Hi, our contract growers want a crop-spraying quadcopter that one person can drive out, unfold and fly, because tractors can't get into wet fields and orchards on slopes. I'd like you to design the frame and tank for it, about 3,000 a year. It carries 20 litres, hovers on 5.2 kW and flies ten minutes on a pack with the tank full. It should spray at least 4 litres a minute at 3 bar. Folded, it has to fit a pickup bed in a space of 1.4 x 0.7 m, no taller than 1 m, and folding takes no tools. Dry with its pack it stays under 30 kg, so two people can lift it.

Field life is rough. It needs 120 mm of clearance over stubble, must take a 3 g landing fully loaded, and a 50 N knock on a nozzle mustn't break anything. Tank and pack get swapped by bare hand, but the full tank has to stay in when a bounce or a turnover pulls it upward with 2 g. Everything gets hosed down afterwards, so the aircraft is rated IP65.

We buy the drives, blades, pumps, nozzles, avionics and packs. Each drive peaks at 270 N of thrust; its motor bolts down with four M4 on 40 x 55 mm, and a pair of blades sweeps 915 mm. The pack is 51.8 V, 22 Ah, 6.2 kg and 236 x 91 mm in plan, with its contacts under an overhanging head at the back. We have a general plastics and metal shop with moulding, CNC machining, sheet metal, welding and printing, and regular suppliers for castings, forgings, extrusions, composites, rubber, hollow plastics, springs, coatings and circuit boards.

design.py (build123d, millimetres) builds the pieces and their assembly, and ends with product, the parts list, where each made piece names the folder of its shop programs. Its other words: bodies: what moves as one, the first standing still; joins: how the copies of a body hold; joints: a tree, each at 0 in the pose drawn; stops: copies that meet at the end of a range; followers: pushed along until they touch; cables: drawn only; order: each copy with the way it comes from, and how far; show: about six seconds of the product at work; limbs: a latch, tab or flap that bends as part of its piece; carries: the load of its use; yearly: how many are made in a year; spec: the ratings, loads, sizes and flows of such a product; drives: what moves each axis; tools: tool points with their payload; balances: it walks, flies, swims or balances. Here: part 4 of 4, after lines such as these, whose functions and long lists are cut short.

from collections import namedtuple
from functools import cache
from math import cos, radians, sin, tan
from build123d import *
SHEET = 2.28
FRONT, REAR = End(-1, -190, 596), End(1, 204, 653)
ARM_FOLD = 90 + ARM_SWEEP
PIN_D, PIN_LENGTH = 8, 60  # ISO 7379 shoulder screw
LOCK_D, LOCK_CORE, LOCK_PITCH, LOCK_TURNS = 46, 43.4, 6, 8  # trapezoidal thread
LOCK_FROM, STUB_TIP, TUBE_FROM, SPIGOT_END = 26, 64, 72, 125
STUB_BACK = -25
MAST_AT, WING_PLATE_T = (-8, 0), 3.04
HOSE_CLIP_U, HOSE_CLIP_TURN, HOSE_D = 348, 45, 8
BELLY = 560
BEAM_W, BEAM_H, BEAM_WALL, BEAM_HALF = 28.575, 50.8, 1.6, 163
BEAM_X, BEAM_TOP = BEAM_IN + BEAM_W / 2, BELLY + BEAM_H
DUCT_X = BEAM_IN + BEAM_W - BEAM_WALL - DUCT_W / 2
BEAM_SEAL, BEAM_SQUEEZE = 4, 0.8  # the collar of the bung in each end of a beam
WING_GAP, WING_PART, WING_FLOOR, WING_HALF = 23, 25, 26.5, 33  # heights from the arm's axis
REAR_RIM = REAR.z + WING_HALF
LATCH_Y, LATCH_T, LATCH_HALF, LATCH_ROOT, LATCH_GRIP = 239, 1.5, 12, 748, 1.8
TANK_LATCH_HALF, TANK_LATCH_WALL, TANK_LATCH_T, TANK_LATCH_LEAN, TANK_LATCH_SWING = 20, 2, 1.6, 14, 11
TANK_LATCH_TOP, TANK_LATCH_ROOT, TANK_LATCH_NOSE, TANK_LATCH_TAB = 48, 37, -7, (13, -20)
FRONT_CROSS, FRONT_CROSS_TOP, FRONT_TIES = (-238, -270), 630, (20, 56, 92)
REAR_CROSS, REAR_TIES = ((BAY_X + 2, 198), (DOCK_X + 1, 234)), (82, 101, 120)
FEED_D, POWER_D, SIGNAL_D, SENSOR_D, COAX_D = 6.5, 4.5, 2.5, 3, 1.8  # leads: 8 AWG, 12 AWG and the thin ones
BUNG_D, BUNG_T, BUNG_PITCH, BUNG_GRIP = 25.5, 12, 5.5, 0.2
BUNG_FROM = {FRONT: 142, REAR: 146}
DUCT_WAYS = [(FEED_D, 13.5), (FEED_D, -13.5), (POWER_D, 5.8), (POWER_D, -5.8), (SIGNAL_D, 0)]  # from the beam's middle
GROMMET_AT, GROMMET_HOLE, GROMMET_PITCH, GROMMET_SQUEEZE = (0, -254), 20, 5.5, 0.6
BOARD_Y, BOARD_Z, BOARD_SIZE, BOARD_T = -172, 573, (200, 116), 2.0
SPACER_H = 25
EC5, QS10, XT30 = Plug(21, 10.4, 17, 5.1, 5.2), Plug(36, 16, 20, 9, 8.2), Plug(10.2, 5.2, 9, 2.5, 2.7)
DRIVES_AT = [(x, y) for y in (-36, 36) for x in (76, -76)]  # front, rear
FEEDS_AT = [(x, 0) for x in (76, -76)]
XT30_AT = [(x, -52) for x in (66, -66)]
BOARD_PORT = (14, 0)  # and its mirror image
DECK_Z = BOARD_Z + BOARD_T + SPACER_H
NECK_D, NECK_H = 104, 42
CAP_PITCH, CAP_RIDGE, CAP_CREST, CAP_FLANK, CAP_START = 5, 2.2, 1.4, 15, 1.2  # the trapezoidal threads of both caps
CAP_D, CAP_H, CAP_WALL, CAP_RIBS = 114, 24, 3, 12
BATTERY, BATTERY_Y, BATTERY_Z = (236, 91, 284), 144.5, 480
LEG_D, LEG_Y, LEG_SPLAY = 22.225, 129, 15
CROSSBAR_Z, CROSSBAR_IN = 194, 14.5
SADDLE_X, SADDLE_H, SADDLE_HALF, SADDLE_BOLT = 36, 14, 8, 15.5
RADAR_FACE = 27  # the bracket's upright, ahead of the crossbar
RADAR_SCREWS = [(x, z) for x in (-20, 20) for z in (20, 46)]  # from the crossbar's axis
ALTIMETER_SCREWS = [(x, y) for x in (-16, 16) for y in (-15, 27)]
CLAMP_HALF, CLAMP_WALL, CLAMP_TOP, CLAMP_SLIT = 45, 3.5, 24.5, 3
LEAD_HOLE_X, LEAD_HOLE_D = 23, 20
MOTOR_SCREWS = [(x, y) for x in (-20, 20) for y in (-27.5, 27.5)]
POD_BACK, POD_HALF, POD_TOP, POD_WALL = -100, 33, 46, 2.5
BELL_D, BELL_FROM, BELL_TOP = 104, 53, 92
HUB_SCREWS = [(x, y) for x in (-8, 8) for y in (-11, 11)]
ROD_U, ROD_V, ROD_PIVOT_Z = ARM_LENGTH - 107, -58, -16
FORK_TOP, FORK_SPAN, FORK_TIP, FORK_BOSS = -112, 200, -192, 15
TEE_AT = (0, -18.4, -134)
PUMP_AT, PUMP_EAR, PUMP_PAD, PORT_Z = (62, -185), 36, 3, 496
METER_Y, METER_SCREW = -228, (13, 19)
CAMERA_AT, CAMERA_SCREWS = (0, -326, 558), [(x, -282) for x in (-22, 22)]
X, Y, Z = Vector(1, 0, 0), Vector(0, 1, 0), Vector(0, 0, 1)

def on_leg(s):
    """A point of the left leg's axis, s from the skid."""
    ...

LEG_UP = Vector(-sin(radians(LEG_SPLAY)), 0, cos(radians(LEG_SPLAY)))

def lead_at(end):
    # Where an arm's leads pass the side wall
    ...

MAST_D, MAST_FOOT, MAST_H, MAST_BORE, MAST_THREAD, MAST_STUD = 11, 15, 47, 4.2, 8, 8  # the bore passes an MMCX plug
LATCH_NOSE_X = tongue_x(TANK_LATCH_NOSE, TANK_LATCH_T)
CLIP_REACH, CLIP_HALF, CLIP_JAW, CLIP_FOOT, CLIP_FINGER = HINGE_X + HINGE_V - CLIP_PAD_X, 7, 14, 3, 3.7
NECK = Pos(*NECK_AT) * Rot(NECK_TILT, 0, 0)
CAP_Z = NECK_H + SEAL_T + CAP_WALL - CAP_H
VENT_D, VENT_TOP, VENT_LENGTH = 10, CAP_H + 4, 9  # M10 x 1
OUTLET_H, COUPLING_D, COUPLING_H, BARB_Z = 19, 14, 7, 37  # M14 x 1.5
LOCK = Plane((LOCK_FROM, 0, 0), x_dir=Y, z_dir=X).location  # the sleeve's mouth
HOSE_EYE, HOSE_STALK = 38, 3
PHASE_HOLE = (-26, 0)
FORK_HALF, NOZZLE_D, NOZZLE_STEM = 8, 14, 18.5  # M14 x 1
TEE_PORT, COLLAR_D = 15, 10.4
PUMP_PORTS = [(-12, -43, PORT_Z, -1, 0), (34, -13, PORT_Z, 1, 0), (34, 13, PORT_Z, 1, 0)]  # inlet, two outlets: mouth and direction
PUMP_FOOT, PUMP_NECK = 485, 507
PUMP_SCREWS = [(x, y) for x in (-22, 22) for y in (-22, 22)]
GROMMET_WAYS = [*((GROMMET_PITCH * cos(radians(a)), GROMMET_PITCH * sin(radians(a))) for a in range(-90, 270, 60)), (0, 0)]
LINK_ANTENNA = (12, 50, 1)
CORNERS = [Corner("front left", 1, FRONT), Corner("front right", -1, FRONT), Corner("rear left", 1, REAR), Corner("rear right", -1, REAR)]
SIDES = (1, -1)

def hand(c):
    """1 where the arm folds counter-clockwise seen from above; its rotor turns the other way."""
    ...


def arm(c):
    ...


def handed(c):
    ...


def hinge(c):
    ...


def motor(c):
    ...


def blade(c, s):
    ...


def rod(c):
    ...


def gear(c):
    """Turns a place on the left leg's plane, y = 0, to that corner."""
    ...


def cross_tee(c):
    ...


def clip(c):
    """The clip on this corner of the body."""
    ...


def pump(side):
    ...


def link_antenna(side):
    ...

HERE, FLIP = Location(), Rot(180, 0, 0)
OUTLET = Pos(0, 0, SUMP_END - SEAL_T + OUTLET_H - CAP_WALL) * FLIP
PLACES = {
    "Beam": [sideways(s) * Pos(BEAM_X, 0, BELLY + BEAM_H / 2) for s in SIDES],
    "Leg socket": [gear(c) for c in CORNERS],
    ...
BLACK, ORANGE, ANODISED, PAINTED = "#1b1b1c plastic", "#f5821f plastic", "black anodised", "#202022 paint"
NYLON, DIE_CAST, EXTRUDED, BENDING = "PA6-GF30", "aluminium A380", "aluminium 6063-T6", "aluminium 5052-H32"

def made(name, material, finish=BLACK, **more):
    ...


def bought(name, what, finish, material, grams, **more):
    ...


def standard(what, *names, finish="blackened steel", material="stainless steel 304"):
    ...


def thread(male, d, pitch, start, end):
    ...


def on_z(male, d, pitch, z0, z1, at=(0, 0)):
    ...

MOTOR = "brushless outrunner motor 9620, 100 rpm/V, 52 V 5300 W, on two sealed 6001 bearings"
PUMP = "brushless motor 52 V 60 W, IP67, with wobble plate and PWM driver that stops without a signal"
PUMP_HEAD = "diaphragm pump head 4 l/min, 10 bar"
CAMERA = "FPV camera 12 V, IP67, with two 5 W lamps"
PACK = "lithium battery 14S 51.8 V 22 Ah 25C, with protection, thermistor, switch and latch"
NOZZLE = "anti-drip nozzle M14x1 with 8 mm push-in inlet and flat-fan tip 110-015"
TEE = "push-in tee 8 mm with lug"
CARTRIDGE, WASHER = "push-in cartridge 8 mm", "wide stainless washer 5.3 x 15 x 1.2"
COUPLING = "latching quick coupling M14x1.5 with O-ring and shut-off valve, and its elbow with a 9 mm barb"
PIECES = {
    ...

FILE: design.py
    **made("Antenna mast", "aluminium 6061-T6", ANODISED, threads=[on_z(True, MAST_THREAD, 1.25, -MAST_STUD, -2), on_z(True, MAST_THREAD, 1.25, MAST_H + 2, MAST_H + MAST_STUD)]),
    **made("Hose clip", "TPE", "black rubber"), **made("Motor clamp", EXTRUDED, ANODISED), **made("Drive housing", DIE_CAST, PAINTED), **made("Hub", DIE_CAST, PAINTED),
    **made("Lamp lens", "PC", "clear"), **made("Rod bracket", NYLON), **made("Bracket cap", NYLON), **made("Rod knuckle", NYLON),
    **made("Nozzle fork", NYLON, threads=[on_z(False, NOZZLE_D, 1, FORK_TIP, FORK_TIP + FORK_BOSS, (s * FORK_SPAN / 2, 0)) for s in SIDES]),

    **bought("Arm tube", "roll-wrapped carbon tube 40 x 37 x 707, drilled and notched to drawing", "#252527 plastic", "carbon fibre", 195),
    **bought("Motor base", MOTOR, PAINTED, "aluminium", 115, threads=[on_z(False, 4, 0.7, POD_TOP, BELL_FROM - 1, s) for s in MOTOR_SCREWS]),
    **bought("Motor stator", MOTOR, "copper", "copper", 520), **bought("Motor magnets", MOTOR, "steel", "steel", 95), **bought("Motor shaft", MOTOR, "steel", "steel", 45),
    **bought("Motor bell", MOTOR, PAINTED, "aluminium", 190, threads=[on_z(False, 4, 0.7, BELL_TOP, 83.5, s) for s in HUB_SCREWS]),
    **bought("Bearing outer ring", MOTOR, "steel", "steel", 15), **bought("Bearing inner ring", MOTOR, "steel", "steel", 7),
    **bought("Speed controller", "potted field-oriented speed controller 61 V, 60 A, 120 A peak, IP67", "black plastic", "aluminium", 130),
    **bought("Lamp", "LED position lamp module 12 V 1 W", "white plastic", "FR4", 6),
    **bought("Blade CW", "folding propeller blade 36 x 19, clockwise", "#2b2b2d plastic", "carbon-filled nylon", 110),
    **bought("Blade CCW", "folding propeller blade 36 x 19, counter-clockwise", "#2b2b2d plastic", "carbon-filled nylon", 110),
    **bought("Blade washer", "PTFE thrust washer 12 x 24 x 1", "black plastic", "PTFE", 0.8),
    **bought("Blade sleeve", "ground stainless spacer sleeve 6 x 12 x 13.7", "steel", "stainless steel 304", 9),
    **bought("Stub dowel", "stainless dowel sleeve 5 x 8 x 13", "steel", "stainless steel 304", 3), **bought("Cheek liner", "stainless press-in bush 8 x 12 x 7", "steel", "stainless steel 304", 3.5),
    **bought("Rod spring", "stainless disc spring 12.5 x 5.2 x 0.7, 1 high", "steel", "stainless spring steel 301", 0.6),
    **bought("Frame washer", WASHER, "steel", "stainless steel 304", 1.5), **bought("Socket washer", WASHER, "steel", "stainless steel 304", 1.5),
    **bought("Hinge pin", "ISO 7379 shoulder screw 8 x 60, M6, stainless", "steel", "stainless steel 304", 30, threads=[on_z(True, 6, 1, -PIN_LENGTH, -PIN_LENGTH - 11)]),
    **bought("Hinge bush", "flanged bronze bush 8 x 10 x 10", "brass", "phosphor bronze", 3),
    **bought("Nozzle body", NOZZLE, BLACK, "acetal (POM)", 26, threads=[on_z(True, NOZZLE_D, 1, 0, NOZZLE_STEM)]), **bought("Nozzle tip", NOZZLE, "#35c835 plastic", "acetal (POM)", 8),
    **bought("Hose tee", TEE, BLACK, "PBT", 6), **bought("Tee collar", TEE, "#2a2ac8 plastic", "acetal (POM)", 1),
    **bought("Belly collar", CARTRIDGE, "#2a2ac8 plastic", "acetal (POM)", 1), **bought("Nozzle collar", CARTRIDGE, BLACK, "acetal (POM)", 1),
    **bought("Suction link", "polyurethane tube 8 x 6 x 46", "clear", "TPU", 1.2),
    **bought("Left pump head", PUMP_HEAD + ", left hand", BLACK, "PA6-GF30", 90), **bought("Right pump head", PUMP_HEAD + ", right hand", BLACK, "PA6-GF30", 90),
    **bought("Pump motor", PUMP, PAINTED, "aluminium", 200, threads=[on_z(False, 3, 0.5, PUMP_NECK, PUMP_NECK + 8, s) for s in PUMP_SCREWS]), **bought("Pump rotor", PUMP, "steel", "steel", 90),
    **bought("Flowmeter", "turbine flowmeter 5 V, 0.5 to 10 l/min, two outlets", BLACK, "acetal (POM)", 50),
    **bought("Camera", CAMERA, BLACK, "aluminium", 85), **bought("Camera lens", CAMERA, "#3a2438 plastic", "glass", 2), **bought("Camera lamp", CAMERA, "#d8cf9a plastic", "PC", 1),
    **bought("Obstacle radar", "obstacle radar 24 GHz, 12 V 2 W, IP67", BLACK, "PC", 90, threads=[thread(False, 3, 0.5, (x, -RADAR_FACE - SHEET, z), (x, -RADAR_FACE - SHEET - 8, z)) for x, z in RADAR_SCREWS]),
    **bought("Height radar", "terrain radar 24 GHz, 12 V 2 W, IP67", BLACK, "PC", 90, threads=[on_z(False, 3, 0.5, -SADDLE_H - SHEET, -SADDLE_H - SHEET - 8, s) for s in ALTIMETER_SCREWS]),
    **bought("Antenna", "helical GNSS antenna 5 V, IP67, M8 mount, with MMCX pigtail", BLACK, "PC", 25, threads=[on_z(False, MAST_THREAD, 1.25, 0, MAST_STUD + 2)]),
    **bought("Flight controller", "flight controller with IMU, compass, RTK receiver and two pump outputs, two supply inputs 12 V 5 W", "dark grey paint", "aluminium", 110),
    **bought("Receiver", "radio and video link 12 V 3 W, two antenna ports", "black plastic", "aluminium", 35),
    **bought("Link antenna", "self-adhesive flat dipole 2.4 GHz with coaxial lead", "black plastic", "FR4", 2),
    **bought("Battery", PACK, "#a9b2b9 plastic", "PC-ABS", 6166), **bought("Battery handle", PACK, "black rubber", "TPU", 30), **bought("Battery latch", PACK, BLACK, "PC-ABS", 4, flexible=True),
    **bought("Battery socket", "battery docking connector 60 V 200 A, 500 A for seconds, anti-spark, floating contacts, M6 studs", BLACK, "PA6-GF30", 90),
    **bought("Power socket", "EC5 board socket 120 A", "#f0a018 plastic", "PA6", 7), **bought("Power plug", "EC5 cable plug 120 A with snap-in contacts", "#f0a018 plastic", "PA6", 8),
    **bought("Feed socket", "QS10 board socket 180 A, 400 A peak", "#f0a018 plastic", "PA6", 24), **bought("Feed plug", "QS10 cable plug 180 A, 400 A peak", "#f0a018 plastic", "PA6", 28),
    **bought("Pump socket", "XT30 board socket 15 A", "#f0a018 plastic", "PA6", 1), **bought("Pump plug", "XT30 cable plug 15 A", "#f0a018 plastic", "PA6", 1),
    **bought("Spacer", "hexagon spacer M3 x 25, male and female", "brass", "brass C360", 5, threads=[on_z(True, 3, 0.5, 0, -6), on_z(False, 3, 0.5, SPACER_H, SPACER_H - 8)]),
    **bought("Sump coupling", COUPLING, BLACK, "PP", 6, threads=[on_z(True, COUPLING_D, 1.5, OUTLET_H, OUTLET_H - 15)]), **bought("Suction elbow", COUPLING, BLACK, "PP", 5),
    **bought("Strainer", "suction strainer M14x1.5, 50 mesh", "white plastic", "PP", 5, threads=[on_z(False, COUPLING_D, 1.5, OUTLET_H - CAP_WALL, 2)]),
    **bought("Breather", "breather valve M10x1 with O-ring, opens inward at 3 mbar", BLACK, "PP", 2, threads=[on_z(True, VENT_D, 1, 0, -VENT_LENGTH)]),
    **bought("Canopy gasket", "self-adhesive closed-cell EPDM foam tape 3 x 2.4", "black rubber", "foam", 2),
    **bought("Grommet", "slit sealing grommet for a 20 hole, seven leads of 3", "black rubber", "rubber EPDM", 3),

    **standard("TAPPING 2.9x9.5", "Cover screw", "Board screw", "Knuckle screw", "Latch screw"), **standard("TAPPING 2.9x13", "Canopy screw", "Fork screw"), **standard("TAPPING 2.9x16", "Socket screw", "Tee screw"),
    **standard("TAPPING 3.5x9.5", "Guide screw", "Tee pin"), **standard("TAPPING 3.5x13", "Belly screw", "Bracket screw"),
    **standard("ISO4762 M5x70", "Frame bolt"), **standard("ISO4762 M4x14", "Clamp screw"), **standard("ISO4762 M4x20", "Dock bolt"), **standard("ISO4762 M4x30", "Motor screw"),
    **standard("ISO4762 M3x35", "Clamp bolt"), **standard("ISO4762 M3x30", "Pump screw"), **standard("ISO7380 M3x8", "Radar screw", "Deck screw"), **standard("ISO7380 M3x10", "Partition screw"),
    **standard("ISO7380 M3x12", "Clip screw"), **standard("ISO7380 M4x35", "Hub screw"), **standard("ISO7380 M4x12", "Shelf screw"), **standard("ISO7380 M4x6", "Clocking screw"),
    **standard("ISO7380 M5x40", "Rod bolt"), **standard("ISO7380 M5x25", "Stub bolt"), **standard("ISO7380 M6x30", "Blade screw", material="bolt steel 23MnB4"),
    **standard("ISO10511 M3", "Clamp nut", "Clip nut", "Partition nut"), **standard("ISO10511 M4", "Dock nut", "Shelf nut"), **standard("ISO7040 M5", "Frame nut", "Rod nut"), **standard("ISO7040 M6", "Hinge nut", "Blade nut"),
    **standard("ISO4035 M8", "Mast nut"), **standard("ISO7089 M5", "Rod washer"), **standard("ISO7089 M6", "Hinge washer"), **standard("INSERT M3x4", "Board insert", finish="brass", material="brass C360"),
    **standard("ISO2338 4x6", "Root pin", finish="steel"), **standard("DIN137 M12", "Blade spring", material="stainless spring steel 301"),
    **standard("ORING 15x2", "Coupling seal", finish="black rubber", material="rubber FKM"),
}

CLOCKWISE, COUNTER = ([c for c in CORNERS if hand(c) == h] for h in (1, -1))


def names(piece, count):
    return [f"{piece}-{k + 1}" for k in range(count)]


def all_of(piece):
    return names(piece, len(PLACES[piece]))


def of(c, piece, count=1):
    """The copies of a piece on one corner."""
    return [f"{piece}-{CORNERS.index(c) * count + k + 1}" for k in range(count)]


def one(c, piece):
    return of(c, piece)[0]


def blades(c):
    piece, same = ("Blade CW", CLOCKWISE) if hand(c) > 0 else ("Blade CCW", COUNTER)
    return [f"{piece}-{2 * same.index(c) + k}" for k in (1, 2)]


def point(place, at=(0, 0, 0)):
    return [round(v, 3) for v in (place * Pos(*at)).position]


def way(place, along=Z):
    return [round(v, 6) for v in (place * Pos(*along)).position - place.position]


def several(c, **counts):
    return [n for piece, count in counts.items() for n in of(c, piece.replace("_", " "), count)]


LATCH_SWING, PLUGS = 3.6, ("Feed", "Power", "Pump")
PUMPS = [("left pump", "Pump motor-1", "Pump rotor-1", 1), ("right pump", "Pump motor-2", "Pump rotor-2", -1)]
TANK_LATCHES = ("left tank latch", "right tank latch")
BODIES = {"frame": ["Front housing-1"],
          "tank": ["Tank-1", *all_of("Tank foot")],
          "filler cap": ["Filler cap-1", "Cap seal-1", "Cap strap-1", "Breather-1"],
          "sump cap": ["Sump cap-1", "Sump seal-1", "Sump coupling-1", "Coupling seal-1", "Suction elbow-1", "Strainer-1"],
          "battery": ["Battery-1", "Battery handle-1"],
          "battery latch": ["Battery latch-1"],
          **{name: [rotor] for name, _, rotor, _ in PUMPS}}
JOINTS = [{"name": "tank lift", "type": "slide", "on": "frame", "moves": "tank", "at": [0, 0, BEAM_TOP], "axis": [0, 0, 1], "range": [0, 540], "comes_out": True,
           "after": {name: TANK_LATCH_SWING for name in TANK_LATCHES}, "holds_by": "hand"},  # both latches hold it down until they are pulled; let go, it drops back and latches
          {"name": "battery lift", "type": "slide", "on": "frame", "moves": "battery", "at": [0, BATTERY_Y, BATTERY_Z], "axis": [0, 0, 1], "range": [0, 400], "comes_out": True,
           "after": {"battery latch": LATCH_SWING}, "holds_by": "hand"},  # lifted by its handle; let go, it drops back on its shelf
          {"name": "battery latch", "type": "hinge", "on": "battery", "moves": "battery latch", "at": [0, LATCH_Y + LATCH_T / 2, LATCH_ROOT], "axis": [1, 0, 0],
           "range": [0, LATCH_SWING], "flexes": "Battery latch-1"},
          *({"name": name, "type": "screw", "on": "tank", "moves": name, "at": point(place), "axis": way(place), "pitch": CAP_PITCH, "range": [0, 1080], "comes_out": True}
            for name, place in (("filler cap", NECK * Pos(0, 0, CAP_Z)), ("sump cap", OUTLET))),
          *({"name": name, "type": "hinge", "on": "frame", "moves": name, "at": point(pump(side), (0, 0, 530)), "axis": [0, 0, 1]} for name, _, _, side in PUMPS)]
STOPS = [{"joint": "tank lift", "at": 0, "between": ["Tank-1", "Beam-1"]}, {"joint": "battery lift", "at": 0, "between": ["Battery-1", "Battery shelf-1"]},
         {"joint": "filler cap", "at": 0, "between": ["Cap seal-1", "Tank-1"]}, {"joint": "sump cap", "at": 0, "between": ["Sump seal-1", "Tank-1"]}]
DRIVES = [{"joint": name, "by": [case, rotor], "rated": 0.19, "peak": 0.4, "speed": 18000} for name, case, rotor, _ in PUMPS]
# Press: the inserts are knurled and set hot, the collars come fitted in pumps, flowmeter and nozzles. Glue: the controllers are potted, the avionics taped
JOINS = [["Canopy gasket-1", "Front housing-1", "glue"], ["Grommet-1", "Front housing-1", "snap"],
         *([n, "Front housing-1", "press"] for n in all_of("Board insert")),
         *([n, "Distribution board-1", "solder"] for kind in PLUGS for n in all_of(kind + " socket")),
         *([a, b, "press"] for kind in PLUGS for a, b in zip(all_of(kind + " plug"), all_of(kind + " socket"))),
         ["Controller damper-1", "Deck plate-1", "glue"], ["Flight controller-1", "Controller damper-1", "glue"], ["Receiver-1", "Deck plate-1", "glue"],
         *([n, host, "press"] for n, host in zip(all_of("Belly collar"), ["Left pump head-1"] * 3 + ["Right pump head-1"] * 3 + ["Flowmeter-1"] * 2)),
         *([n, "Front housing-1", "glue"] for n in all_of("Link antenna")),
         *([n, "Tank-1", "weld"] for n in all_of("Tank foot")), ["Cap strap-1", "Filler cap-1", "press"],
         ["Cap seal-1", "Filler cap-1", "press"], ["Sump seal-1", "Sump cap-1", "press"],
         *([f"Radar clamp-{k + 1}", f"Crossbar-{k // 4 + 1}", "clamp"] for k in range(8))]
UNSCREWED = 360 * LOCK_TURNS
LIMBS = [{"name": name, "of": copy, "box": [[LATCH_NOSE_X - 1, -TANK_LATCH_HALF - 1, TANK_LATCH_TAB[1] - 1], [TANK_LATCH_TAB[0] + TANK_LATCH_WALL + 1, TANK_LATCH_HALF + 1, TANK_LATCH_ROOT]],
          "at": point(place, (-TANK_LATCH_T / 2, 0, TANK_LATCH_ROOT)), "axis": way(place, -Y), "range": [0, TANK_LATCH_SWING]}
         for name, copy, place in zip(TANK_LATCHES, all_of("Tank latch"), PLACES["Tank latch"])]
FOLLOWERS = []

for c in CORNERS:
    n, other = c.name, next(k for k in CORNERS if k.side == c.side and k.end is not c.end)
    BODIES[f"{n} arm"] = several(c, Arm_root=1, Hinge_bush=2, Arm_tube=1, Root_pin=2, Hose_clip=1, Motor_clamp=1, Clamp_screw=3, Clocking_screw=2, Drive_housing=1, Speed_controller=1, Lamp_lens=1, Lamp=1, Motor_screw=4,
                                 Motor_base=1, Motor_stator=1, Bearing_outer_ring=2, Rod_bracket=1, Bracket_cap=1, Bracket_screw=2, Rod_bolt=1, Rod_washer=1, Rod_spring=2, Rod_nut=1)
    BODIES[f"{n} sleeve"] = of(c, "Lock sleeve")
    BODIES[f"{n} rotor"] = several(c, Motor_bell=1, Motor_magnets=1, Motor_shaft=1, Bearing_inner_ring=2, Hub=1, Hub_plate=1, Hub_screw=4,
                                   Blade_screw=2, Blade_sleeve=2, Blade_washer=4, Blade_spring=2, Blade_nut=2)
    BODIES[f"{n} rod"] = several(c, Rod_knuckle=1, Nozzle_rod=1, Knuckle_screw=1, Nozzle_fork=1, Hose_tee=1, Tee_collar=3, Fork_screw=1, Nozzle_body=2, Nozzle_tip=2, Nozzle_collar=2)
    # The rear arm folds first, its nozzle rod swung up to pass over the front arm
    rear = c if c.end is REAR else other
    first = {f"{rear.name} rod": 90, f"{rear.name} lock": UNSCREWED, **({f"{rear.name} fold": ARM_FOLD, f"{n} lock": UNSCREWED} if c.end is FRONT else {})}
    JOINTS += [{"name": f"{n} fold", "type": "hinge", "on": "frame", "moves": f"{n} arm", "at": point(hinge(c)), "axis": [0, 0, hand(c)], "range": [0, ARM_FOLD], "after": first},
               {"name": f"{n} lock", "type": "screw", "on": f"{n} arm", "moves": f"{n} sleeve", "at": point(arm(c), (TUBE_FROM, 0, 0)), "axis": way(arm(c), X), "pitch": LOCK_PITCH, "range": [0, UNSCREWED], "comes_out": True},
               {"name": f"{n} rod", "type": "hinge", "on": f"{n} arm", "moves": f"{n} rod", "at": point(rod(c)), "axis": way(rod(c), -X), "range": [0, 90], "holds_by": [one(c, "Rod bracket"), one(c, "Rod knuckle")]},
               {"name": f"{n} rotor", "type": "hinge", "on": f"{n} arm", "moves": f"{n} rotor", "at": point(motor(c), (0, 0, 68)), "axis": [0, 0, -hand(c)]}]
    STOPS += [{"joint": f"{n} fold", "at": 0, "between": [one(c, "Arm root"), one(c, "Hinge stub")]},
              {"joint": f"{n} fold", "at": ARM_FOLD, "between": [one(c, "Arm tube"), one(other, "Arm clip")]},
              {"joint": f"{n} lock", "at": 0, "between": [one(c, "Lock sleeve"), one(c, "Arm root")]},
              *({"joint": f"{n} rod", "at": at, "between": [one(c, "Rod knuckle"), one(c, "Rod bracket")]} for at in (0, 90))]
    for k, (s, copy) in enumerate(zip(SIDES, blades(c))):
        name = f"{n} blade {k + 1}"
        BODIES[name] = [copy]
        JOINTS.append({"name": name, "type": "hinge", "on": f"{n} rotor", "moves": name, "at": point(blade(c, s)), "axis": [0, 0, s], "range": [-90, 90], "holds_by": [of(c, "Blade washer", 4)[k], copy]})
        STOPS += [{"joint": name, "at": at, "between": [copy, one(c, "Hub")]} for at in (-90, 90)]
    for s, finger in zip(SIDES, ("outer", "inner")):  # the clip's fingers spread as the tube snaps in
        name = f"{n} clip {finger} finger"
        LIMBS.append({"name": name, "of": one(other, "Arm clip"), "box": [[-15.3, -CLIP_JAW - 1, min(s * 12, s * 26)], [24, CLIP_JAW + 1, max(s * 12, s * 26)]],
                      "at": point(clip(other), (-15.3, 0, s * 15.7)), "axis": way(clip(other), Y * -s), "range": [0, 3.9]})
        FOLLOWERS.append({"joint": name, "between": [name, one(c, "Arm tube")], "toward": -1})
    # Rated is the torque of a loaded climb; peak gives 270 N of thrust at 4400 rpm
    DRIVES.append({"joint": f"{n} rotor", "by": [one(c, "Motor stator"), one(c, "Motor bell")], "rated": 4.5, "peak": 10, "speed": 26400})
    JOINS += [[one(c, "Arm root"), one(c, "Arm tube"), "glue"], *([b, one(c, "Arm root"), "press"] for b in of(c, "Hinge bush", 2)), [one(c, "Hose clip"), one(c, "Arm tube"), "press"],
              [one(c, "Motor clamp"), one(c, "Arm tube"), "clamp"], [one(c, "Speed controller"), one(c, "Drive housing"), "glue"],
              [one(c, "Lamp lens"), one(c, "Motor clamp"), "glue"], [one(c, "Lamp"), one(c, "Lamp lens"), "glue"],
              [one(c, "Rod bracket"), one(c, "Arm tube"), "clamp"], [one(c, "Bracket cap"), one(c, "Arm tube"), "clamp"],
              [one(c, "Leg socket"), one(c, "Leg"), "clamp"], [one(c, "Skid tee"), one(c, "Leg"), "clamp"], *([one(c, shell), f"Crossbar-{1 + (c.end is REAR)}", "clamp"] for shell in ("Cross tee", "Cross tee cap")),
              [one(c, "Skid sleeve"), f"Skid-{1 + (c.side < 0)}", "press"], *([pin, one(c, "Arm root"), "glue"] for pin in of(c, "Root pin", 2)),
              *([a, b, "press"] for a, b in zip(of(c, "Nozzle collar", 2), of(c, "Nozzle body", 2))),
              *([piece, f"{'Front' if c.end is FRONT else 'Rear'} housing-1", "press"] for piece in several(c, Stub_dowel=4, Cheek_liner=2, Lead_bung=1)),
              [one(c, "Beam bung"), f"Beam-{1 + (c.side < 0)}", "press"], *([piece, f"Beam-{1 + (c.side < 0)}", "glue"] for piece in of(c, "Beam spacer", 2))]


def put(copies, direction=None, travel=40):
    copies = [copies] if isinstance(copies, str) else list(copies)
    return {"put": copies, **({"from": [round(v, 6) for v in direction], "travel": travel} if direction is not None else {})}


def screwed(copy, place, lead, threaded, free):
    """A step for a piece that comes in along a place's z, and turns for the last of its way."""
    return {"put": [copy], "path": [[round(v * length, 4) for v in way(place)] for length in (threaded, free)], "lead": lead, "at": point(place)}


def drive(piece, travel, copies=None):
    """Steps for screws, nuts and washers, which come in along their own axes."""
    ways = {}
    for name, place in zip(all_of(piece), PLACES[piece]):
        if copies is None or name in copies:
            ways.setdefault(tuple(way(place)), []).append(name)
    return [put(group, direction, travel) for direction, group in ways.items()]


def group(name, steps, direction, travel):
    return [{"group": name, "steps": steps}, put("@" + name, direction, travel)]

def beam_steps(k):
    """A beam with its spacers and bungs; the leads that it holds are threaded before their plugs' shells go on."""
    ends = [step for c in CORNERS[k::2] for step in (*drive("Beam spacer", 60, of(c, "Beam spacer", 2)), *drive("Beam bung", 10, of(c, "Beam bung")))]
    return group(f"beam {k + 1}", [put(f"Beam-{k + 1}"), *ends], -Z, 60)


def pump_steps():
    """Both pump heads are pushed onto the flowmeter's links, and go up as one."""
    collars = all_of("Belly collar")
    steps = [put("Flowmeter-1"), *drive("Belly collar", 8, collars[6:]), *drive("Suction link", 20)]
    for side, name, own in ((1, "Left", collars[:3]), (-1, "Right", collars[3:6])):
        steps += group(f"{name.lower()} head", [put(f"{name} pump head-1"), *drive("Belly collar", 8, own)], X * side, 20)
    return group("pump heads", steps, -Z, 90)


def trestle(end):
    """Two legs with their crossbar and fittings."""
    steps = [put(f"Crossbar-{1 + (end is REAR)}")]
    for c in (k for k in CORNERS if k.end is end):
        up = Vector(way(gear(c), LEG_UP))
        steps += [put(of(c, "Cross tee"), way(cross_tee(c), -Y), 20), put(of(c, "Leg"), way(cross_tee(c), Y), 30), put(of(c, "Cross tee cap"), way(cross_tee(c), Y), 20),
                  put(of(c, "Leg socket"), up, 70), put(of(c, "Skid tee"), -up, 45),
                  *drive("Tee pin", 15, of(c, "Tee pin", 3)[1:]), *drive("Tee screw", 20, of(c, "Tee screw", 4)), *drive("Socket screw", 20, of(c, "Socket screw", 2))]
    return group(f"{'rear' if end is REAR else 'front'} legs", steps, -Z, 40)


def arm_steps(c):
    out, n = way(arm(c), X), c.name
    tube_steps = [put(of(c, "Arm root")), *drive("Hinge bush", 15, of(c, "Hinge bush", 2)), put(of(c, "Arm tube"), out, 60), *drive("Root pin", 10, of(c, "Root pin", 2))]
    washers = of(c, "Blade washer", 4)
    drive_steps = [put(of(c, "Drive housing")), put(of(c, "Speed controller"), -Z, 25), put(of(c, "Motor clamp"), -Z, 20),
                   put(several(c, Motor_base=1, Motor_stator=1, Bearing_outer_ring=2, Bearing_inner_ring=2, Motor_shaft=1, Motor_magnets=1, Motor_bell=1), Z, 30),
                   *drive("Motor screw", 35, of(c, "Motor screw", 4))]
    hub_steps = [put(of(c, "Hub")), put(of(c, "Blade sleeve", 2), Z, 20), put(washers[:2], Z, 20), put(blades(c), Z, 25), put(washers[2:], Z, 10), put(of(c, "Blade spring", 2), Z, 10),
                 put(of(c, "Hub plate"), Z, 10), *drive("Blade screw", 35, of(c, "Blade screw", 2)), *drive("Blade nut", 15, of(c, "Blade nut", 2))]
    rod_steps = [put(of(c, "Nozzle rod")), put(of(c, "Rod knuckle"), Z, 45), *drive("Knuckle screw", 15, of(c, "Knuckle screw")), put(of(c, "Nozzle fork"), -Z, 50),
                 *(put([body, tip], -Z, 25) for body, tip in zip(of(c, "Nozzle body", 2), of(c, "Nozzle tip", 2))), put(of(c, "Nozzle collar", 2), Z, 8),
                 put(several(c, Hose_tee=1, Tee_collar=3), way(rod(c), -Y), 20), *drive("Fork screw", 20, of(c, "Fork screw"))]
    return [*group(f"{n} tube", tube_steps, out, 90), *drive("Hinge pin", 80, of(c, "Hinge pin")), *drive("Hinge washer", 20, of(c, "Hinge washer")), *drive("Hinge nut", 20, of(c, "Hinge nut")),
            screwed(one(c, "Lock sleeve"), handed(c) * LOCK, LOCK_PITCH, LOCK_PITCH * LOCK_TURNS, 700), put(of(c, "Hose clip"), out, 440),
            put(of(c, "Rod bracket"), -Z, 30), put(of(c, "Bracket cap"), Z, 30), *drive("Bracket screw", 20, of(c, "Bracket screw", 2)),
            *group(f"{n} nozzles", rod_steps, -Z, 40), *drive("Rod bolt", 45, of(c, "Rod bolt")),
            *(put(piece, way(rod(c), -X), 20) for piece in several(c, Rod_washer=1, Rod_spring=2, Rod_nut=1)),
            *group(f"{n} drive", drive_steps, out, 95), *drive("Clocking screw", 10, of(c, "Clocking screw", 2)), *drive("Clamp screw", 20, of(c, "Clamp screw", 3)),
            *group(f"{n} lamp", [put(of(c, "Lamp lens")), put(of(c, "Lamp"), [-v for v in out], 20)], out, 15),
            *group(f"{n} propeller", hub_steps, Z, 15), *drive("Hub screw", 40, of(c, "Hub screw", 4)),
            {"put": of(c, "Lead bung"), "path": [[-c.side * (BUNG_T + 2), 0, 0], [0, 0, 130]]}]


NECK_UP, METER_SCREWS = way(NECK), all_of("Belly screw")[4:6]
ORDER = [
    put("Front housing-1"), *(step for k in (0, 1) for step in beam_steps(k)), put("Rear housing-1", Z, 60), *drive("Cheek liner", 15),
    *(put(of(c, "Arm clip"), X * c.side, 20) for c in CORNERS), *drive("Clip screw", 20), *drive("Clip nut", 8),
    put("Partition-1", -Y, 20), *drive("Partition screw", 15), *drive("Partition nut", 8), *trestle(FRONT), *trestle(REAR),
    *drive("Socket washer", 10), *drive("Frame bolt", 75), *drive("Frame washer", 80), *drive("Frame nut", 80),
    put(all_of("Skid"), -Y, 560), *drive("Tee pin", 15, all_of("Tee pin")[::3]), *(put(of(c, "Skid sleeve"), Y * c.end.way, 210) for c in CORNERS),
    *(put(of(c, "Tank guide"), -X * c.side, 30) for c in CORNERS), *drive("Guide screw", 15),
    *(put(copy, -X * s, 30) for copy, s in zip(all_of("Tank latch"), SIDES)), *drive("Latch screw", 15),
    put("Battery shelf-1", Z, 250), *drive("Shelf screw", 15), *drive("Shelf nut", 10), put("Battery socket-1", Z, 20), *drive("Dock bolt", 25), *drive("Dock nut", 120),
    *(put(of(c, "Hinge stub"), X * c.side, 90) for c in CORNERS), *drive("Stub dowel", 20),
    *(step for k in (1, 2) for step in group(f"antenna {k}", [put(f"Wing plate-{k}"), put(f"Antenna mast-{k}", Z, 15), put(f"Mast nut-{k}", -Z, 15)], Z, 20)),
    *drive("Stub bolt", 35), put(all_of("Antenna"), Z, 15),
    *drive("Board insert", 10), put("Grommet-1", -Z, 10),
    *group("board", [put("Distribution board-1"), *(step for kind in PLUGS for step in drive(kind + " socket", 10))], Z, 160), *drive("Board screw", 15), *drive("Spacer", 10),
    *group("deck", [put("Deck plate-1"), put("Controller damper-1", Z, 10), put("Flight controller-1", Z, 10), put("Receiver-1", Z, 10)], Z, 130), *drive("Deck screw", 15), *drive("Link antenna", 10),
    put(all_of("Pump pad"), -Z, 10), *(put([case, rotor], -Z, 20) for _, case, rotor, _ in PUMPS),
    put(["Camera-1", "Camera lens-1", *all_of("Camera lamp")], -Z, 30), *drive("Belly screw", 90, set(all_of("Belly screw")) - set(METER_SCREWS)),
    *pump_steps(), *drive("Pump screw", 35), *drive("Belly screw", 90, METER_SCREWS),
    put(names("Radar clamp", 8)[:2] + names("Radar clamp", 8)[4:6], Z, 15), put(names("Radar clamp", 8)[2:4] + names("Radar clamp", 8)[6:], -Z, 15),
    put("Radar bracket-1", -Y, 80), *drive("Clamp bolt", 40), *drive("Clamp nut", 15), put("Obstacle radar-1", -Y, 20), put("Height radar-1", -Z, 20), *drive("Radar screw", 80),
    *(step for c in CORNERS for step in arm_steps(c)), *(step for kind in PLUGS for step in drive(kind + " plug", 25)),
    put("Canopy gasket-1", Z, 20), put("Canopy-1", Z, 120), *drive("Canopy screw", 40), put("Rear cover-1", Z, 60), *drive("Cover screw", 40),
    *group("tank", [put("Tank-1"), put(all_of("Tank foot"), -Z, 10), put("Sump seal-1", -Z, 10),
                    {"group": "outlet", "steps": [put("Sump cap-1"), put("Coupling seal-1", -Z, 10), put(["Sump coupling-1", "Suction elbow-1"], -Z, 20), put("Strainer-1", Z, 20)]}, screwed("@outlet", OUTLET, CAP_PITCH, 15, 45),
                    put("Cap seal-1", NECK_UP, 10), screwed("Filler cap-1", NECK, CAP_PITCH, 15, 10), put("Cap strap-1", NECK_UP, 50), put("Breather-1", NECK_UP, 25)], Z, 540),
    put(["Battery-1", "Battery handle-1", "Battery latch-1"], Z, 300),
]


def cable(d, finish, *stations):
    """Each station is a body, a place, and a point and direction there."""
    return {"d": d, "finish": finish, "through": [[body, point(place, at), way(place, Vector(along).normalized())] for body, place, at, along in stations]}


def on_frame(side, *stations):
    return [("frame", HERE, (side * x, y, z), (side * a, b, k)) for (x, y, z), (a, b, k) in stations]


def through_bung(c, v, z, way=1):
    """Outward through the bung in the housing's wall, or with way -1 inward."""
    y = lead_at(c.end)[1] + c.side * v
    return on_frame(c.side, *(((x, y, c.end.z + z), X * way) for x in (BUNG_FROM[c.end], BUNG_FROM[c.end] + BUNG_T)[::way]))


def through_arm(c, k):
    """Through bung, stub, root and tube into the speed controller; the waves in the tube are the 50 mm that folding draws out."""
    body, v, z = f"{c.name} arm", 4.2 * k, -1 * (k == 0)
    waves = [(body, arm(c), (175 + 50 * n, v, z + 11 * (-1) ** n), X) for n in range(11)]
    return [*through_bung(c, BUNG_PITCH * k, BUNG_PITCH * z), ("frame", arm(c), (STUB_BACK + 12, v, z), X), (body, arm(c), (24, v, z), X), (body, arm(c), (SPIGOT_END, v, z), X), *waves,
            (body, motor(c), (4, v, z), X), (body, motor(c), (LEAD_HOLE_X, v, 18), Z), (body, motor(c), (6, v, 32), -X), (body, motor(c), (-36, v, 31), -X)]


DUCT_RISERS = [(147.5, 181), (139.5, 188), (133, 184), (127, 189), (126, 180)]  # where each of a duct's leads climbs in the rear housing


def through_duct(k):
    """The kth lead of a beam: back through both its bungs, up behind it, and over the first cross wall."""
    z, mouth_y, (x, y) = BELLY + BEAM_H / 2 + DUCT_WAYS[k][1], BEAM_HALF + BEAM_SEAL + 0.5, DUCT_RISERS[k]
    return [((DUCT_X - 19, -mouth_y - 19, z), X), ((DUCT_X, -mouth_y, z), Y), ((DUCT_X, mouth_y, z), Y), ((x, y, z + 22), Z), ((x, y, REAR_RIM - 12), Z),
            ((min(x, 144), REAR_CROSS[0][1] + 2, REAR_RIM + 5), Y)]


def to_rear(c, k, v):
    """On from the duct, down to the bung of a rear arm."""
    return on_frame(c.side, *through_duct(k), ((DUCT_RISERS[k][0] - 1, lead_at(REAR)[1] + c.side * v * BUNG_PITCH, REAR.z + 16), -Z))


RED, DARK, GREY, HOSE = "red rubber", "black rubber", "grey rubber", "clear"
DRIVE_TOP, FEED_TOP, XT30_TOP = (BOARD_Z + BOARD_T + 1.7 * plug.high for plug in (EC5, QS10, XT30))
OVER_FRONT_WALL = FRONT_CROSS_TOP + 6
CONTROLLER_PORT = (BOARD_Y, DECK_Z + SHEET + 13)
CABLES = []
for c in CORNERS:
    s, body, h = c.side, f"{c.name} arm", hand(c)
    x, y = DRIVES_AT[0 if c.end is FRONT else 2]
    for k, finish in ((1, RED), (-1, DARK)):
        at, n = BOARD_Y + y + EC5.pole * k, 2 + (k < 0)
        start = on_frame(s, ((x, at, DRIVE_TOP), Z), ((x + 16, at, DRIVE_TOP + 16), X)) if c.end is FRONT else [
            *on_frame(s, ((x, at, DRIVE_TOP), Z), ((x + 14, at - 10, DRIVE_TOP + 17), (0.6, -0.8, 0)), ((104 + 3 * k, -174, 598 + 4 * k), (0.2, -0.7, -0.7))), *to_rear(c, n, k * h)]
        CABLES.append(cable(POWER_D, finish, *start, *through_arm(c, k * h)))
    start = on_frame(s, ((24 if c.end is FRONT else 12, *CONTROLLER_PORT), Y), ((45, -158, 634), (1, 0, 0.2)), ((84, -190, 642), (0.7, -0.6, -0.2)), ((108, -194, 596), (0.3, 0, -1)))
    CABLES.append(cable(SIGNAL_D, GREY, *start, *(to_rear(c, 4, 0) if c.end is REAR else []), *through_arm(c, 0)))
    CABLES += [cable(POWER_D, finish, (body, motor(c), (-36, v, z), X), (body, motor(c), (PHASE_HOLE[0] + u, v, POD_TOP + 3), Z), (body, motor(c), (PHASE_HOLE[0] + u, v, 66), Z))
               for u, v, z, finish in ((1.4, -2.4, 36.5, RED), (-2.8, 0, 38.5, "yellow rubber"), (1.4, 2.4, 36.5, DARK))]
    CABLES.append(cable(1.6, DARK, (body, motor(c), (-36, -8, 29), X), (body, motor(c), (15, -6, 29), X), (body, motor(c), (27, -5.5, 18), (0.3, 0, -1)), (body, motor(c), (CLAMP_HALF - 8.6, -4, 4), X)))
    # Hoses: pump to arm, along it to the tee, and from the tee to both nozzles. The rear one stays inboard of the folded front arm and its clip
    px, py = PUMP_AT
    outlet = (px + PUMP_PORTS[1][0], py + 13 * c.end.way, PORT_Z)
    eye, swung = Vector(0, -h * HOSE_EYE * sin(radians(HOSE_CLIP_TURN)), -HOSE_EYE * cos(radians(HOSE_CLIP_TURN))), f"{c.name} rod"
    if c.end is FRONT:
        under = [*on_frame(s, ((150, py - 35, 520), (0.8, -0.3, 0.5))), (body, arm(c), (60, 0, -44), (1, 0, 0.1))]
    else:
        under = [*on_frame(s, ((160, py + 18, 512), (0.8, 0.5, 0.3)), ((186, -125, 530), (0, 1, 0.2)), ((174, 70, 552), (0, 1, 0.2)), ((190, 154, 602), (0.3, 0.1, 0.95))),
                 (body, arm(c), (105, h * 33, -20), (1, -h * 0.1, -0.05)), (body, arm(c), (210, 0, -28.5), (1, -h * 0.5, 0)), (body, arm(c), eye + X * 280, X)]
    fork = Vector(TEE_AT)
    CABLES.append(cable(HOSE_D, HOSE, *on_frame(s, (outlet, X)), *under, (body, arm(c), eye + X * HOSE_CLIP_U, X),
                        (body, arm(c), eye + Vector(ROD_U - 110, -h * 6, -8), (1, -h * 0.15, -0.15)), (swung, rod(c), fork + Z * 50, -Z), (swung, rod(c), fork + Z * TEE_PORT, -Z)))
    CABLES += [cable(HOSE_D, HOSE, (swung, rod(c), fork + X * (k * TEE_PORT), X * k), (swung, rod(c), (k * 66, -7, -137), (k, 0.25, -0.2)),
                     (swung, rod(c), (k * FORK_SPAN / 2, 0, FORK_TIP + NOZZLE_STEM + 6), -Z)) for k in SIDES]


def through_grommet(k, x):
    """Over the first cross wall at x, and down through the grommet's kth hole."""
    gx, gy = (a + b for a, b in zip(GROMMET_WAYS[k], GROMMET_AT))
    return [((x, FRONT_CROSS[0], OVER_FRONT_WALL), -Y), ((gx, gy, FRONT_CROSS_TOP - 18), -Z), ((gx, gy, BELLY - 5), -Z)]


def from_controller(k, x, *stations, side=1):
    """A lead from the flight controller's nose down through the grommet."""
    return on_frame(side, ((x, BOARD_Y - 45, CONTROLLER_PORT[1] + 6), -Y), *through_grommet(k, x), *stations)


for s in SIDES:
    x, y = FEEDS_AT[0]
    for n, (k, finish) in enumerate(((-1, DARK), (1, RED))):
        at = BOARD_Y + y + QS10.pole * k
        CABLES.append(cable(FEED_D, finish, *on_frame(s, ((x, at, FEED_TOP), Z), ((x + 20, at - 3 - 10 * n, FEED_TOP + 19 - 3 * n), (1, -0.2 - 0.4 * n, -0.3 * n)), *through_duct(n),
                                                      ((138 - 8 * n, 236 - 3 * n, REAR_RIM + 5), (-0.5, 0.85, 0)), ((88, 266 - 8 * n, REAR_RIM + 7), (-1, 0.25, 0)),
                                                      ((48, 272 - 8 * n, REAR_RIM + 12), -X), ((19 + 8 * n, 244, 700), -Y), ((19 + 8 * n, 228, 700), -Y))))
    # Each pump has a lead for power, and one for its speed
    pump_port = lambda z: ((PUMP_AT[0] - 13.5, PUMP_AT[1] - 23.4, z), (0.5, 0.87, 0))
    CABLES.append(cable(SENSOR_D, DARK, *on_frame(s, ((XT30_AT[0][0], BOARD_Y + XT30_AT[0][1], XT30_TOP), Z), ((48, -226, 628), (-0.7, 0, 0.7)), *through_grommet(1, 16), ((25, -250, 532), (0.6, 0.8, 0)), pump_port(532))))
    CABLES.append(cable(SENSOR_D, GREY, *from_controller(2, 11, ((24, -243, 541), (0.6, 0.8, 0)), pump_port(541), side=s)))
    # Coaxial leads: the satellite antenna's runs over the stub, between its ribs; the link's to the flat antenna in the nose
    corner = CORNERS[s < 0]
    mast, over_stub = arm(corner), WING_GAP - 2.4
    CABLES.append(cable(COAX_D, DARK, ("frame", mast, (*MAST_AT, WING_HALF + WING_PLATE_T + MAST_H + MAST_STUD + 2), -Z), ("frame", mast, (*MAST_AT, WING_FLOOR), -Z),
                        ("frame", mast, (MAST_AT[0] - 6, 0, over_stub), -X), ("frame", mast, (STUB_BACK + 3, 0, over_stub), (-1, 0, -0.3)), *through_bung(corner, 0, BUNG_PITCH, -1),
                        *on_frame(s, ((80, -222, 630), -X), ((38, BOARD_Y - 30, CONTROLLER_PORT[1] + 3), -X))))
    CABLES.append(cable(COAX_D, DARK, *on_frame(s, ((27, BOARD_Y + 47, DECK_Z + 9), X), ((58, -150, 640), (0, -1, 0.3)), ((66, -262, 650), (0.3, -1, 0))),
                        ("frame", link_antenna(s), (0, 0, LINK_ANTENNA[2]), -Z)))

CABLES += [
    cable(SENSOR_D, DARK, *from_controller(0, 0, ((0, -290, 544), -Y), ((0, CAMERA_AT[1] + 20, 547), -Y))),
    cable(SENSOR_D, DARK, *from_controller(6, 5, ((14, -240, 547), (0.4, 1, 0)), ((24, -190, 548), Y), ((50, -125, 552), (0.8, 0.5, 0)), ((115, -114, 548), (1, 0, -0.2)),
                                           *((tuple(on_leg(s) + Y * (LEG_D / 2 + off - LEG_Y)), -LEG_UP) for s, off in ((505, 6), (460, 2), (225, 2))),
                                           ((185, -117, CROSSBAR_Z + 2), -X), ((90, -117, CROSSBAR_Z + 2), -X), ((52, -124, 213), (-0.8, -0.4, 0.5)), ((30, -150, 228), (-0.3, -1, 0)),
                                           ((30, -LEG_Y - RADAR_FACE - SHEET, 228), -Y))),
    cable(SENSOR_D, DARK, *on_frame(1, ((-31, -LEG_Y - RADAR_FACE - SHEET, 205), Y), ((-50, -150, 190), (-0.3, 0, -1)), ((-38, -145, 158), X))),
    cable(SENSOR_D, DARK, *from_controller(3, -5, ((-3, -252, 524), -Z), ((-3, METER_Y - 13, 512), Y))),
    *(cable(SENSOR_D, DARK, *on_frame(s, ((BOARD_PORT[0], BOARD_Y + BOARD_PORT[1], BOARD_Z + BOARD_T + 8), Z), ((BOARD_PORT[0] / 2, BOARD_Y + 14, DECK_Z + 3), Z), ((2.5, *CONTROLLER_PORT), -Y))) for s in SIDES),
    cable(2, DARK, *on_frame(1, ((27, BOARD_Y + 39, DECK_Z + 9), X), ((46, BOARD_Y + 15, DECK_Z + 12), -Y), ((38, BOARD_Y - 10, DECK_Z + 14), -X))),
    # Suction hose from the sump to the flowmeter
    cable(12, HOSE, ("sump cap", OUTLET, (0, 22, BARB_Z), Y), ("tank", HERE, (-37, -86, 310), Z), ("tank", HERE, (-37, -86, 420), Z), ("frame", HERE, (0, -160, PORT_Z), -Y), ("frame", HERE, (0, METER_Y + 16, PORT_Z), -Y)),
]


def move(suffix, value, corners=CORNERS):
    return {f"{c.name} {suffix}": value for c in corners}


product = {
    "name": "Crop-spraying quadcopter, 20 litres",
    "yearly": 3000,
    "pieces": PIECES,
    "bodies": BODIES,
    "joins": JOINS,
    "joints": JOINTS,
    "stops": STOPS,
    "drives": DRIVES,
    "limbs": LIMBS,
    "followers": FOLLOWERS,
    "tools": [{"on": "Tank-1", "at": [0, -10, 600], "payload_kg": 20}],
    "balances": True,
    # Rails. 51.8 V, 100 A hovering and 410 A for seconds: battery, docking socket, two pairs of 8 AWG through the beams' ducts, two QS10 on the board.
    # From it, one EC5 and a 12 AWG pair to each speed controller (25 A, 102 A peak), which feeds its motor's three 12 AWG phases and its lamp;
    # a fused XT30 and a 3 mm lead to each pump's driver (1.2 A).
    # 12 V, 1 A, four times, from the board's fused converters through the flight controller: two back each other up for it and the radio link (0.67 A),
    # one feeds the camera and its lamps (0.83 A), one both radars (0.33 A).
    # 5 V, 0.5 A: the flight controller, to flowmeter and satellite antennas.
    # Grey leads carry the flight controller's PWM signals: a throttle to each speed controller, and a speed to each pump's driver, set by the flowmeter's reading.
    # The pack docks one way only, and its own board guards it. The motors have no brakes or encoders.
    # The radio link, with two antennas in the nose, disarms rotors and pumps; the pack's switch cuts all power.
    # Leads are threaded with bare contacts or lugs: the EC5's shells snap on afterwards, and the feeds are bolted to the docking socket.
    # The rear arms' leads part at bullet connectors in the rear housing, and signal leads at small plugs; they are drawn unbroken
    "cables": CABLES,
    "order": ORDER,
    "show": [{"move": {**move("rotor", 1800), "left pump": 1800, "right pump": 1800}, "seconds": 2.5, "steady": True},
             {"move": {**move("blade 1", 90, CORNERS[2:]), **move("blade 2", 90, CORNERS[2:]), **move("lock", UNSCREWED), **move("rod", 90, CORNERS[2:])}, "seconds": 0.8},
             {"move": move("fold", ARM_FOLD, CORNERS[2:]), "seconds": 1},
             {"move": {**move("blade 1", 90, CORNERS[:2]), **move("blade 2", 90, CORNERS[:2])}, "seconds": 0.5},
             {"move": move("fold", ARM_FOLD, CORNERS[:2]), "seconds": 1},
             {"move": move("rod", 0, CORNERS[2:]), "seconds": 0.4}],
    "carries": [{"on": ["Tank-1"], "newtons": 200}],
    "spec": {"grams": 24500,  # frame 7.73 kg, tank 1.62, four drives of 1.75, battery 6.2, and an estimated 2 of pumps and avionics
             # IP65 holds for the front housing, which gasket, bungs and grommet seal, and for the units outside; the rear housing holds only leads, and drains
             "size": [None, None, 868], "volts": 51.8, "watts": 5200, "ip": 65, "run_hours": 0.17,
             # The liquid goes on from the coupling through hoses and bought units to eight nozzles, 4.8 l/min at 3 bar; only its first stretch is listed
             "flows": [{"of": "water", "bar": 0.05, "in": point(NECK, (0, 0, NECK_H - 10)), "out": point(OUTLET, (0, 29, BARB_Z)), "bore": 6}],
             "loads": [{"on": one(c, "Motor base"), "newtons": 270, "way": [0, 0, 1], "at": point(motor(c), (0, 0, POD_TOP))} for c in CORNERS]},
}
